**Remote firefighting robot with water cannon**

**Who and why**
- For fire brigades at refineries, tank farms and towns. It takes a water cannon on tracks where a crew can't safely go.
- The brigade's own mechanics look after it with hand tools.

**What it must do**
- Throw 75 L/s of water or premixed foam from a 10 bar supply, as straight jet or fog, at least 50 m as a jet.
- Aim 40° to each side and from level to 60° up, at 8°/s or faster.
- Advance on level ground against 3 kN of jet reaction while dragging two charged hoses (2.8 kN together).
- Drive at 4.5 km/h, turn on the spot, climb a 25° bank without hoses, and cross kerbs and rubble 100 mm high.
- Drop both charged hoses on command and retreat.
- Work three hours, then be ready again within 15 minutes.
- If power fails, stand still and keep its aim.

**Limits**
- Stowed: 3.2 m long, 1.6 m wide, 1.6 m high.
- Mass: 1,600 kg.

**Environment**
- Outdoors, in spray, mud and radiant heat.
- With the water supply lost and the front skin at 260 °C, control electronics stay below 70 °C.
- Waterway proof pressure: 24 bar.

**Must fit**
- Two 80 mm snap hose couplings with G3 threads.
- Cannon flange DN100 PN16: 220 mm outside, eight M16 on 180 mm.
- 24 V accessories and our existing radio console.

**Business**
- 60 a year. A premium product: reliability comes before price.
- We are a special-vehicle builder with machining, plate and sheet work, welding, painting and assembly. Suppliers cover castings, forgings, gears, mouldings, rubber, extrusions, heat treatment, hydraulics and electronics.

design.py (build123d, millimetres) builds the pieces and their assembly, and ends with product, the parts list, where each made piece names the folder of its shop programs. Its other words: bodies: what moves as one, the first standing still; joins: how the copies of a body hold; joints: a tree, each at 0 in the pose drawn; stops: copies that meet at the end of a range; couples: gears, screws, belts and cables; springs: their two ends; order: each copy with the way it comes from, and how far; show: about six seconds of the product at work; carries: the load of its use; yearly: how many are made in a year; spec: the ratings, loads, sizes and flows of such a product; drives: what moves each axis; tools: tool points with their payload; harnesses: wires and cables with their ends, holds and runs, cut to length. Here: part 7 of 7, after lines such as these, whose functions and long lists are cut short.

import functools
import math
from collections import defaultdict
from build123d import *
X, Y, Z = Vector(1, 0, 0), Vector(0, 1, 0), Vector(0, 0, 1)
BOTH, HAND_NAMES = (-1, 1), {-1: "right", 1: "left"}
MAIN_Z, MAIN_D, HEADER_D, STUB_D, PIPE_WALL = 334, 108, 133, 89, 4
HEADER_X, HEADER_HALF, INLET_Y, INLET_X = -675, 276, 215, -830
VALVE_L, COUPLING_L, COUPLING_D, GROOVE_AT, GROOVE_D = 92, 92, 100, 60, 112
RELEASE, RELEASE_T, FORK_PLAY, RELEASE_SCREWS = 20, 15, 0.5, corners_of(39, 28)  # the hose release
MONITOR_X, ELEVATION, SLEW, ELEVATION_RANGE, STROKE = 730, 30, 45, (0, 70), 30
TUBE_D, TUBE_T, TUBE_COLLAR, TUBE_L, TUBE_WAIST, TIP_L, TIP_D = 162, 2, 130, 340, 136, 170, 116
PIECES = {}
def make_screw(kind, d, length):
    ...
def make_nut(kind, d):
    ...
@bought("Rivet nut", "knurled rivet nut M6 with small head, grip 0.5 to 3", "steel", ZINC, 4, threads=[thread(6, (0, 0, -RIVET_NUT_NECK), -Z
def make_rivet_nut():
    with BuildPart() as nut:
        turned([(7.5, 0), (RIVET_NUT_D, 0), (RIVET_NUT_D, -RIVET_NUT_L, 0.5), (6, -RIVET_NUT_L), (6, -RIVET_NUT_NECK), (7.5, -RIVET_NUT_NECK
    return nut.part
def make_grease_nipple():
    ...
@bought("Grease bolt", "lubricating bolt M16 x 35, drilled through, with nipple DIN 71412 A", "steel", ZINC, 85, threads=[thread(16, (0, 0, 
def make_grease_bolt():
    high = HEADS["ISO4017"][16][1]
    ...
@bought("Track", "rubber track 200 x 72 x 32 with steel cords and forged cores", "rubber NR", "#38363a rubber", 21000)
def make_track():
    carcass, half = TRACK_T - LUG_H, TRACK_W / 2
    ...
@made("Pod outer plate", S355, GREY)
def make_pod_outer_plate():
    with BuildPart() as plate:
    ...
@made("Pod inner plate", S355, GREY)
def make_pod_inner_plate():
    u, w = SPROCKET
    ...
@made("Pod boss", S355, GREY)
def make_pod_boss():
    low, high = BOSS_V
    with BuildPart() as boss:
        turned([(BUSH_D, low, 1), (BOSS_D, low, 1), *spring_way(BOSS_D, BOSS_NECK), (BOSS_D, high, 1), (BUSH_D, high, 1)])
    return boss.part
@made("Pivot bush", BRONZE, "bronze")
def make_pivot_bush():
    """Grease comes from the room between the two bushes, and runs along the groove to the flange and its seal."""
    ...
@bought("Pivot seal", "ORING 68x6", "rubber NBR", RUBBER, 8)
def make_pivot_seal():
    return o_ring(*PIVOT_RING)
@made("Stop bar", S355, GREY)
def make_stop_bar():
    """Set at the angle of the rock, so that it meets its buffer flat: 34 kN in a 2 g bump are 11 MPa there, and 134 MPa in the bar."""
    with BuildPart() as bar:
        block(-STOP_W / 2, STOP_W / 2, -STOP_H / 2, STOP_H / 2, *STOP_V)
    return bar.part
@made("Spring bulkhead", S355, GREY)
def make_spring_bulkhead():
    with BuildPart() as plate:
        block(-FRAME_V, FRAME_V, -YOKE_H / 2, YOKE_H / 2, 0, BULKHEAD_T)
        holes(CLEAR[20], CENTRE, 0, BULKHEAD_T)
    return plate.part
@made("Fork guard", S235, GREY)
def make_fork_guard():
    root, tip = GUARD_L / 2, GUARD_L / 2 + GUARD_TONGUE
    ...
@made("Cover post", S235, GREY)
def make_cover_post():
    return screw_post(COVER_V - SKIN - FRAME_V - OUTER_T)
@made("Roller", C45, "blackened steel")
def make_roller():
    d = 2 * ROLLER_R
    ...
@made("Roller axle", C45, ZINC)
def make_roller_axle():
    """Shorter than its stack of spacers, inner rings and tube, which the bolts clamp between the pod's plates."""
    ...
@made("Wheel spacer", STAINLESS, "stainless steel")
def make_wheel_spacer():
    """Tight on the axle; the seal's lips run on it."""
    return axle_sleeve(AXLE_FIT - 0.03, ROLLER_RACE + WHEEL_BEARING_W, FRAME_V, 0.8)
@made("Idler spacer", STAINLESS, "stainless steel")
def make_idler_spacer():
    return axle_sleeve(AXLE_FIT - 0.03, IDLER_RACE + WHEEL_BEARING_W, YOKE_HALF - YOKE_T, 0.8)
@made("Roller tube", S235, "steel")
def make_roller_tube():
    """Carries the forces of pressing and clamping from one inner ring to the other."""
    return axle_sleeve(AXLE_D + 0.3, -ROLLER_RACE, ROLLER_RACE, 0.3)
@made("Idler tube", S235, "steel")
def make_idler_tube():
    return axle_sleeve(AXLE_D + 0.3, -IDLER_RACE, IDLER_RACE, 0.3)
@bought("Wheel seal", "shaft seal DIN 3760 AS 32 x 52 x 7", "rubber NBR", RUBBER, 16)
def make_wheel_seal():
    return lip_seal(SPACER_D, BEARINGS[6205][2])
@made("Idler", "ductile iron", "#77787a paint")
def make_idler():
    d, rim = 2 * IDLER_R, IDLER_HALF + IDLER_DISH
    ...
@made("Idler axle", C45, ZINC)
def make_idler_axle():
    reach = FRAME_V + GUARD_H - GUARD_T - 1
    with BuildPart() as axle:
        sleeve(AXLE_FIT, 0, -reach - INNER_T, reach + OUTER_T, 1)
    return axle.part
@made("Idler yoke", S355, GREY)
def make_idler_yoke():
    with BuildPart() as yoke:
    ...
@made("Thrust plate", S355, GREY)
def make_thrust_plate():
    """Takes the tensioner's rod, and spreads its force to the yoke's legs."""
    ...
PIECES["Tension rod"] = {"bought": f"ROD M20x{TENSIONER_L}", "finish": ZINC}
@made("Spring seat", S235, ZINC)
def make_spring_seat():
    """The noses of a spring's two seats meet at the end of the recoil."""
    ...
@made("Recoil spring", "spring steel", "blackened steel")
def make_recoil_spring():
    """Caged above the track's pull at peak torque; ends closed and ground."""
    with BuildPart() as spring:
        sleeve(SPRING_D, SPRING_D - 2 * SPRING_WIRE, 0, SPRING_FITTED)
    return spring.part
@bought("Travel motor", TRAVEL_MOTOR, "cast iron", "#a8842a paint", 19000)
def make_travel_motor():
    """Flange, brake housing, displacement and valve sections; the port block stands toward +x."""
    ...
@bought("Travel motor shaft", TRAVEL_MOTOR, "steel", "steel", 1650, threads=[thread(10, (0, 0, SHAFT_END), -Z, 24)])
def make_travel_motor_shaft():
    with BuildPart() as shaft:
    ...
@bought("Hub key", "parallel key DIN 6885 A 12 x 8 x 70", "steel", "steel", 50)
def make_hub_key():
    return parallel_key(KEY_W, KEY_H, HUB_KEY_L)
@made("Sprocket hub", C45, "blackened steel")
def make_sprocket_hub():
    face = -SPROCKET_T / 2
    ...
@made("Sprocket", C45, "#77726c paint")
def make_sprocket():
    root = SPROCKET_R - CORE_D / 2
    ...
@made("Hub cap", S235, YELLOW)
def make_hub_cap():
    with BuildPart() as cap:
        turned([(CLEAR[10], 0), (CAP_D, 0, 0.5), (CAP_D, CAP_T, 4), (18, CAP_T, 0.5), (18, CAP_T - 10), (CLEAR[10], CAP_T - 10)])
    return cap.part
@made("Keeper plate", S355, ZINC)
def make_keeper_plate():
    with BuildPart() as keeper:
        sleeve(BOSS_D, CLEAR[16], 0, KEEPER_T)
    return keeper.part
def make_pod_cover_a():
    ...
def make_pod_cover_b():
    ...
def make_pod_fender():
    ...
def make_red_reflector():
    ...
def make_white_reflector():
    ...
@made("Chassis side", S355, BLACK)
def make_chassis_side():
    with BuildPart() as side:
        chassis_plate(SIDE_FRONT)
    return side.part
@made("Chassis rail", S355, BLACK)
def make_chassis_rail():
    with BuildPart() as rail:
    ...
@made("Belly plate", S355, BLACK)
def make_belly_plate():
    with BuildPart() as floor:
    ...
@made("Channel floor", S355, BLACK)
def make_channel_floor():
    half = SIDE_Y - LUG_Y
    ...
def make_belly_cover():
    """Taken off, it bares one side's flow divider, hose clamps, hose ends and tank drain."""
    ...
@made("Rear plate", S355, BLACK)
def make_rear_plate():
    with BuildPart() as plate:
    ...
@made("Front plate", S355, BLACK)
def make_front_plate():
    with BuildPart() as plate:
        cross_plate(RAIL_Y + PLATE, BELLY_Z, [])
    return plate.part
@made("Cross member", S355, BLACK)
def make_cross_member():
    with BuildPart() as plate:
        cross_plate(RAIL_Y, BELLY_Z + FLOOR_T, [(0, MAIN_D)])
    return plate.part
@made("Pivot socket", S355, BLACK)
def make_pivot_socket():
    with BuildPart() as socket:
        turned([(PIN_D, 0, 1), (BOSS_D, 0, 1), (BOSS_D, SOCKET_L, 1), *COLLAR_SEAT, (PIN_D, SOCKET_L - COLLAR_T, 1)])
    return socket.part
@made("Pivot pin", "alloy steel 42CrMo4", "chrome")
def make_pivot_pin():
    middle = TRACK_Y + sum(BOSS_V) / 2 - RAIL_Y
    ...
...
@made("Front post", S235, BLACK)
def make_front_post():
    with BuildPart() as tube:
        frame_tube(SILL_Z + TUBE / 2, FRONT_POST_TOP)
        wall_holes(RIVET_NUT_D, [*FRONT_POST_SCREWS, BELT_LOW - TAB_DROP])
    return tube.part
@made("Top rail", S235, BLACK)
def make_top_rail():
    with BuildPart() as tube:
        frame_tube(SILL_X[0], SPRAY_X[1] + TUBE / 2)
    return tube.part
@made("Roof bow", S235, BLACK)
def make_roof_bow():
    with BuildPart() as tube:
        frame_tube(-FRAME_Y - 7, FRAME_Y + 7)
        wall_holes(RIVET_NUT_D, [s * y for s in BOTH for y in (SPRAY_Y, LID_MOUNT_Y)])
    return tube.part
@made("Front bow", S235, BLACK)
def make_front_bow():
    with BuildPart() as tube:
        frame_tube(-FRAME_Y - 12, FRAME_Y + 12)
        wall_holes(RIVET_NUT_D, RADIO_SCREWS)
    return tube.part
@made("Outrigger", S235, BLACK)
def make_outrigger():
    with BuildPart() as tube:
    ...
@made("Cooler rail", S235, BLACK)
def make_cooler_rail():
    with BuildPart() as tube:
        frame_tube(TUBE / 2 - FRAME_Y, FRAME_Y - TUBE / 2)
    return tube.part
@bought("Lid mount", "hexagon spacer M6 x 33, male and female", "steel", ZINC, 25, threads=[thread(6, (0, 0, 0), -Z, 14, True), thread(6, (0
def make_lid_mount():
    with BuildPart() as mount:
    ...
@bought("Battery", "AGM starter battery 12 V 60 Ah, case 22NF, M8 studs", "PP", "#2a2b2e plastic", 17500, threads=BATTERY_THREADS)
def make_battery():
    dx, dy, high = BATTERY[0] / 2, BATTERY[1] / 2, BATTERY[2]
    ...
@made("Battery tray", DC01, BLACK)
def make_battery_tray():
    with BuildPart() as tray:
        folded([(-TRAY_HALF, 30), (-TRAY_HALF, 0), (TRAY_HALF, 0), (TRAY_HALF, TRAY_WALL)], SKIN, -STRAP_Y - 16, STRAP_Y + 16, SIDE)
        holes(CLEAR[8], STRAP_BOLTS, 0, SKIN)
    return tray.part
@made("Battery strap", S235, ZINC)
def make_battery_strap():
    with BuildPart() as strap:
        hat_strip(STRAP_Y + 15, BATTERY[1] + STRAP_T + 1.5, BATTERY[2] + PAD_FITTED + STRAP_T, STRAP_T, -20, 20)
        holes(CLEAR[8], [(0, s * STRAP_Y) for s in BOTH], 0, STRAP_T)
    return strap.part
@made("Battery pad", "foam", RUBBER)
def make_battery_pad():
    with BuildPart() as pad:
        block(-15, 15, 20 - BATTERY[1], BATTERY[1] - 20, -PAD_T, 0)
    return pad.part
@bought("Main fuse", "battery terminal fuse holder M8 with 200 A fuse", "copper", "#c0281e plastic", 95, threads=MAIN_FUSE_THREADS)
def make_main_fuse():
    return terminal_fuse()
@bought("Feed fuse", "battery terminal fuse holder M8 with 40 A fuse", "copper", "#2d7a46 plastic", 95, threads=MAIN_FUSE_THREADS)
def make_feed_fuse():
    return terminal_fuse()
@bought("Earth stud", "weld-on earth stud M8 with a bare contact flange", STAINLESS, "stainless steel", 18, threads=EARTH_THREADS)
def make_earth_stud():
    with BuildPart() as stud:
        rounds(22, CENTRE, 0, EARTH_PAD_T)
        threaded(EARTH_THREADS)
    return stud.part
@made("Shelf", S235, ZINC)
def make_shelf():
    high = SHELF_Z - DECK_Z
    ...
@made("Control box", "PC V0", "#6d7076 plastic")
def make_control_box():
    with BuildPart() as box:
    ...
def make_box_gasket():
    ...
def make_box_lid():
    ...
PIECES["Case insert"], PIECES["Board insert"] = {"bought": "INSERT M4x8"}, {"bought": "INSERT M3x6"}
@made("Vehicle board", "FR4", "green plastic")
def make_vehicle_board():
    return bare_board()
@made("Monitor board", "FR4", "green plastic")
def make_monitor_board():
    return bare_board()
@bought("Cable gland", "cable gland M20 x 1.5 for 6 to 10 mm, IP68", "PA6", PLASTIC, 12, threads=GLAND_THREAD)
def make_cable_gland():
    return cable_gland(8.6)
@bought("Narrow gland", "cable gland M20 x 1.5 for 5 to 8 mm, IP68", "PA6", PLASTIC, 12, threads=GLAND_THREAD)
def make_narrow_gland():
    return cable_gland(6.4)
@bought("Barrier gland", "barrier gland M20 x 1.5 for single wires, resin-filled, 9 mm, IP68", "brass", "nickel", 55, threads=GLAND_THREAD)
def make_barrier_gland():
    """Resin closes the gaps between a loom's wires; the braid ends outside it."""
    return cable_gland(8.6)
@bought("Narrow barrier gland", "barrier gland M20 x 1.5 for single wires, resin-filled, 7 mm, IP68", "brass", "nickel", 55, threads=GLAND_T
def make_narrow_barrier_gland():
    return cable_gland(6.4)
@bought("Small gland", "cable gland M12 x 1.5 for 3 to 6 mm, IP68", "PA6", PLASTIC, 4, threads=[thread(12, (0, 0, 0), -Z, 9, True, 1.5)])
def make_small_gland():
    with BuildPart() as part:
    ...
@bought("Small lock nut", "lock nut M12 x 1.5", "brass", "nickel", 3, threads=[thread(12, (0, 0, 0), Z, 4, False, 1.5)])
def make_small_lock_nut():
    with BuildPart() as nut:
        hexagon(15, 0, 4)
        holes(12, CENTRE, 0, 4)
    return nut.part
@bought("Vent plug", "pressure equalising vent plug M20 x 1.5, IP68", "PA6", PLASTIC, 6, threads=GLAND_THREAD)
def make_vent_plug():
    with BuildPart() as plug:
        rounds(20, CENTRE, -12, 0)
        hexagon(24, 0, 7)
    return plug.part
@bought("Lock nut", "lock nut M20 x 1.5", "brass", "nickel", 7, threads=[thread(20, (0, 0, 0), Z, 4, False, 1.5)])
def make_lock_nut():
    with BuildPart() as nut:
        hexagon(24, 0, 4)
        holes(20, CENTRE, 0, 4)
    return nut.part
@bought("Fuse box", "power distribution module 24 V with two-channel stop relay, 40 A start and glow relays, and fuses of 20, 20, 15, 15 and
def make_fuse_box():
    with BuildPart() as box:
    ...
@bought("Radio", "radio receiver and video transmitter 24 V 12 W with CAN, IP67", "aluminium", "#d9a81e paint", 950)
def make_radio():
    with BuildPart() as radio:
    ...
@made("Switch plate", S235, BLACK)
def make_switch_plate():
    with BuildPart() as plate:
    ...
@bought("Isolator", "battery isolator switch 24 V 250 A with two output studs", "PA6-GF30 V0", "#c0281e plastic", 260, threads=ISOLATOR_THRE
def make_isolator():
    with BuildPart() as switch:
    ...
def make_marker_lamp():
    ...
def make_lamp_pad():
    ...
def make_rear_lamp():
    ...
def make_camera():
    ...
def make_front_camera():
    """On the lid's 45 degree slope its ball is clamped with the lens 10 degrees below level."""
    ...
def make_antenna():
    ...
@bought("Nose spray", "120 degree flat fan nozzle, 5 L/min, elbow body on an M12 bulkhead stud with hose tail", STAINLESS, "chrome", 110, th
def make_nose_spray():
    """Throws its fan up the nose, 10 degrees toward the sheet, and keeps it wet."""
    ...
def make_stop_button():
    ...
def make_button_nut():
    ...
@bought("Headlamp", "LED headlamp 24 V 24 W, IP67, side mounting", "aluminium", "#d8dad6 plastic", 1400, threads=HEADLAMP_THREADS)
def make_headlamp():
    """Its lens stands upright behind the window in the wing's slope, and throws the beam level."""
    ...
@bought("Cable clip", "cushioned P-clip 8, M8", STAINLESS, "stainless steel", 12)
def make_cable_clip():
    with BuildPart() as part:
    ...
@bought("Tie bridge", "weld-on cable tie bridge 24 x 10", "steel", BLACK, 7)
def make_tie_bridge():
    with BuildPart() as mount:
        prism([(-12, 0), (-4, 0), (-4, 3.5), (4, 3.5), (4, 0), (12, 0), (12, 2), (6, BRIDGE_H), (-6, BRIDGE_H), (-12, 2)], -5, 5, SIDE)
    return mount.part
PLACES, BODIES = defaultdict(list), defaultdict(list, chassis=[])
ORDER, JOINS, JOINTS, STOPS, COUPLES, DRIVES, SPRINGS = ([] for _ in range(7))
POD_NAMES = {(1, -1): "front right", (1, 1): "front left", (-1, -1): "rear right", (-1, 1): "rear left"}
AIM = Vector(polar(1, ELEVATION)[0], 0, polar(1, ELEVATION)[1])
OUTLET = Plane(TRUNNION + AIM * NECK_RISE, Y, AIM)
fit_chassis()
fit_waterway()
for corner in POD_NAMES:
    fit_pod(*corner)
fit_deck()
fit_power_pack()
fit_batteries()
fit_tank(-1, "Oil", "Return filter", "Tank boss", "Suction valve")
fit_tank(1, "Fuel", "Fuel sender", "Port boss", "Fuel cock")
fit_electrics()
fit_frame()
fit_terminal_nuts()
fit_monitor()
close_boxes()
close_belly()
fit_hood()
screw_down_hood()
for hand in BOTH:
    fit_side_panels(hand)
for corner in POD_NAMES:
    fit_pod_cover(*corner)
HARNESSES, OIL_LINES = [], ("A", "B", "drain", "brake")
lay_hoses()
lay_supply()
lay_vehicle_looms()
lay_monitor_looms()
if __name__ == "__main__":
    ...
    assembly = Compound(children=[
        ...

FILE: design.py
        *[place * make_screw("Cap screw", 6, 25) for place in PLACES["Cap screw M6x25"]],  # Cap screw M6x25
        *[place * make_grease_nipple() for place in PLACES["Grease nipple"]],  # Grease nipple
        *[place * make_index_sensor() for place in PLACES["Index sensor"]],  # Index sensor
        *[place * make_screw("Cap screw", 4, 12) for place in PLACES["Cap screw M4x12"]],  # Cap screw M4x12
        *[place * make_screw("Cap screw", 8, 110) for place in PLACES["Cap screw M8x110"]],  # Cap screw M8x110
        *[place * make_gooseneck() for place in PLACES["Gooseneck"]],  # Gooseneck
        *[place * make_nozzle_body() for place in PLACES["Nozzle body"]],  # Nozzle body
        *[place * make_guide_ring() for place in PLACES["Guide ring"]],  # Guide ring
        *[place * make_spider() for place in PLACES["Spider"]],  # Spider
        *[place * make_baffle_stem() for place in PLACES["Baffle stem"]],  # Baffle stem
        *[place * make_screw("Cap screw", 10, 35) for place in PLACES["Cap screw M10x35"]],  # Cap screw M10x35
        *[place * make_baffle() for place in PLACES["Baffle"]],  # Baffle
        *[place * make_screw("Cap screw", 10, 60) for place in PLACES["Cap screw M10x60"]],  # Cap screw M10x60
        *[place * make_actuator_bracket() for place in PLACES["Actuator bracket"]],  # Actuator bracket
        *[place * make_spray_sleeve() for place in PLACES["Spray sleeve"]],  # Spray sleeve
        *[place * make_actuator() for place in PLACES["Actuator"]],  # Actuator
        *[place * make_actuator_rod() for place in PLACES["Actuator rod"]],  # Actuator rod
        *[place * make_drive_spacer() for place in PLACES["Drive spacer"]],  # Drive spacer
        *[place * make_screw("Cap screw", 8, 50) for place in PLACES["Cap screw M8x50"]],  # Cap screw M8x50
        *[place * make_air_collar() for place in PLACES["Air collar"]],  # Air collar
        *[place * make_jet_tube() for place in PLACES["Jet tube"]],  # Jet tube
        *[place * make_foam_tube() for place in PLACES["Foam tube"]],  # Foam tube
        *[place * make_foam_tip() for place in PLACES["Foam tip"]],  # Foam tip
        *[place * make_star_knob() for place in PLACES["Star knob"]],  # Star knob
        *[place * make_screw("Button screw", 8, 16) for place in PLACES["Button screw M8x16"]],  # Button screw M8x16
        *[place * make_box_lid() for place in PLACES["Box lid"]],  # Box lid
        *[place * make_box_gasket() for place in PLACES["Box gasket"]],  # Box gasket
        *[place * make_belly_cover() for place in PLACES["Belly cover"]],  # Belly cover
        *[place * make_screw("Button screw", 8, 12) for place in PLACES["Button screw M8x12"]],  # Button screw M8x12
        *[place * make_tailpipe() for place in PLACES["Tailpipe"]],  # Tailpipe
        *[place * make_exhaust_clamp() for place in PLACES["Exhaust clamp"]],  # Exhaust clamp
        *[place * make_pipe_lagging() for place in PLACES["Pipe lagging"]],  # Pipe lagging
        *[place * make_cooler_seal() for place in PLACES["Cooler seal"]],  # Cooler seal
        *[place * make_hood_side_right() for place in PLACES["Hood side right"]],  # Hood side right
        *[place * make_hood_tail() for place in PLACES["Hood tail"]],  # Hood tail
        *[place * make_hood_nose() for place in PLACES["Hood nose"]],  # Hood nose
        *[place * make_nose_roof() for place in PLACES["Nose roof"]],  # Nose roof
        *[place * make_hood_side_left() for place in PLACES["Hood side left"]],  # Hood side left
        *[place * make_roof_loop() for place in PLACES["Roof loop"]],  # Roof loop
        *[place * make_nut("Thin nut", 12) for place in PLACES["Thin nut M12"]],  # Thin nut M12
        *[place * make_loop_backing() for place in PLACES["Loop backing"]],  # Loop backing
        *[place * make_nut("Nut", 12) for place in PLACES["Nut M12"]],  # Nut M12
        *[place * make_lamp_pad() for place in PLACES["Lamp pad"]],  # Lamp pad
        *[place * make_marker_lamp() for place in PLACES["Marker lamp"]],  # Marker lamp
        *[place * make_stop_button() for place in PLACES["Stop button"]],  # Stop button
        *[place * make_button_nut() for place in PLACES["Button nut"]],  # Button nut
        *[place * make_access_plug() for place in PLACES["Access plug"]],  # Access plug
        *[place * make_nose_cover() for place in PLACES["Nose cover"]],  # Nose cover
        *[place * make_antenna() for place in PLACES["Antenna"]],  # Antenna
        *[place * make_lining_pin() for place in PLACES["Lining pin"]],  # Lining pin
        *[place * make_nose_lining() for place in PLACES["Nose lining"]],  # Nose lining
        *[place * make_cover_lining() for place in PLACES["Cover lining"]],  # Cover lining
        *[place * make_slope_lining() for place in PLACES["Slope lining"]],  # Slope lining
        *[place * make_lining_clip() for place in PLACES["Lining clip"]],  # Lining clip
        *[place * make_tank_cover() for place in PLACES["Tank cover"]],  # Tank cover
        *[place * make_screw("Painted screw", 6, 16) for place in PLACES["Painted screw M6x16"]],  # Painted screw M6x16
        *[place * make_rear_grille() for place in PLACES["Rear grille"]],  # Rear grille
        *[place * make_camera() for place in PLACES["Camera"]],  # Camera
        *[place * make_rear_lamp() for place in PLACES["Rear lamp"]],  # Rear lamp
        *[place * make_lid_top() for place in PLACES["Lid top"]],  # Lid top
        *[place * make_lid_side_right() for place in PLACES["Lid side right"]],  # Lid side right
        *[place * make_lid_side_left() for place in PLACES["Lid side left"]],  # Lid side left
        *[place * make_front_camera() for place in PLACES["Front camera"]],  # Front camera
        *[place * make_screw("Painted screw", 6, 12) for place in PLACES["Painted screw M6x12"]],  # Painted screw M6x12
        *[place * make_screw("Button screw", 6, 16) for place in PLACES["Button screw M6x16"]],  # Button screw M6x16
        *[place * make_side_panel_right() for place in PLACES["Side panel right"]],  # Side panel right
        *[place * make_panel_hook() for place in PLACES["Panel hook"]],  # Panel hook
        *[place * make_panel_tab() for place in PLACES["Panel tab"]],  # Panel tab
        *[place * make_hatch() for place in PLACES["Hatch"]],  # Hatch
        *[place * make_hinge_leaf() for place in PLACES["Hinge leaf"]],  # Hinge leaf
        *[place * make_hinge_wing() for place in PLACES["Hinge wing"]],  # Hinge wing
        *[place * make_lock_barrel() for place in PLACES["Lock barrel"]],  # Lock barrel
        *[place * make_lock_cam() for place in PLACES["Lock cam"]],  # Lock cam
        *[place * make_skirt_panel_right() for place in PLACES["Skirt panel right"]],  # Skirt panel right
        *[place * make_side_panel_left() for place in PLACES["Side panel left"]],  # Side panel left
        *[place * make_skirt_panel_left() for place in PLACES["Skirt panel left"]],  # Skirt panel left
        *[place * make_pod_cover_a() for place in PLACES["Pod cover A"]],  # Pod cover A
        *[place * make_pod_fender() for place in PLACES["Pod fender"]],  # Pod fender
        *[place * make_red_reflector() for place in PLACES["Red reflector"]],  # Red reflector
        *[place * make_white_reflector() for place in PLACES["White reflector"]],  # White reflector
        *[place * make_screw("Painted screw", 8, 16) for place in PLACES["Painted screw M8x16"]],  # Painted screw M8x16
        *[place * make_pod_cover_b() for place in PLACES["Pod cover B"]],  # Pod cover B
    ])

# ---------------------------------------------------------------- product

NOZZLE_TIP = OUTLET.offset(TUBE_AT + TUBE_L + TIP_L).origin
WATER_BAR, PROOF_BAR, JET_REACTION, HOSE_DRAG = 10, 24, 3000, 2800  # at 75 L/s, with two charged 80 mm hoses


def travel(angle):
    return {f"{name} sprocket": angle for name in POD_NAMES.values()}

product = {
    "name": "Four-track firefighting robot with water and foam monitor",
    "yearly": 60,
    "pieces": PIECES,
    "bodies": dict(BODIES),
    "joins": JOINS,
    "joints": sorted(JOINTS, key=lambda joint: {"chassis": 0, "turret": 1}.get(joint["on"], 2)),
    "stops": STOPS,
    "couples": COUPLES,
    "springs": SPRINGS,
    "drives": DRIVES,
    "tools": [{"on": "Foam tip-1", "at": list(NOZZLE_TIP), "payload_kg": 6}],
    "harnesses": HARNESSES,
    "order": ORDER,
    "show": [
        {"move": travel(540), "seconds": 1.5, "steady": True},
        {"move": {"slew": 40, "elevation": 35}, "seconds": 1.5},
        {"move": {"slew": -40, "elevation": -20, "spray": -STROKE}, "seconds": 2},
        {"move": {"slew": 0, "elevation": 0, "spray": 0, "hose release": -RELEASE}, "seconds": 1},
        {"move": {**travel(0), "hose release": 0}, "seconds": 1.5, "steady": True},
    ],
    "carries": [
        {"on": ["Nozzle body-1"], "newtons": JET_REACTION, "way": list(-AIM)},
        {"on": ["Hose coupling-1", "Hose coupling-2"], "newtons": HOSE_DRAG, "way": list(-X)},
    ],
    "spec": {
        "size": [2750, 1425, 1430],
        "grams": 1450000,
        "volts": 24,
        "mates": [["Inlet stub-1", "G3"], ["Inlet stub-2", "G3"], ["Riser flange-1", "PCD 180"]],
        "loads": [{"in": copy, "bar": PROOF_BAR} for copy in ("Header-1", "Water main-1", "Gooseneck-1", "Nozzle body-1")],
        "flows": [{"of": "water", "bar": WATER_BAR, "in": [COUPLING_X - COUPLING_L + 10, s * INLET_Y, MAIN_Z], "out": list(OUTLET.from_local_coords((0, 25, STEM_L)))} for s in BOTH],
    },
}
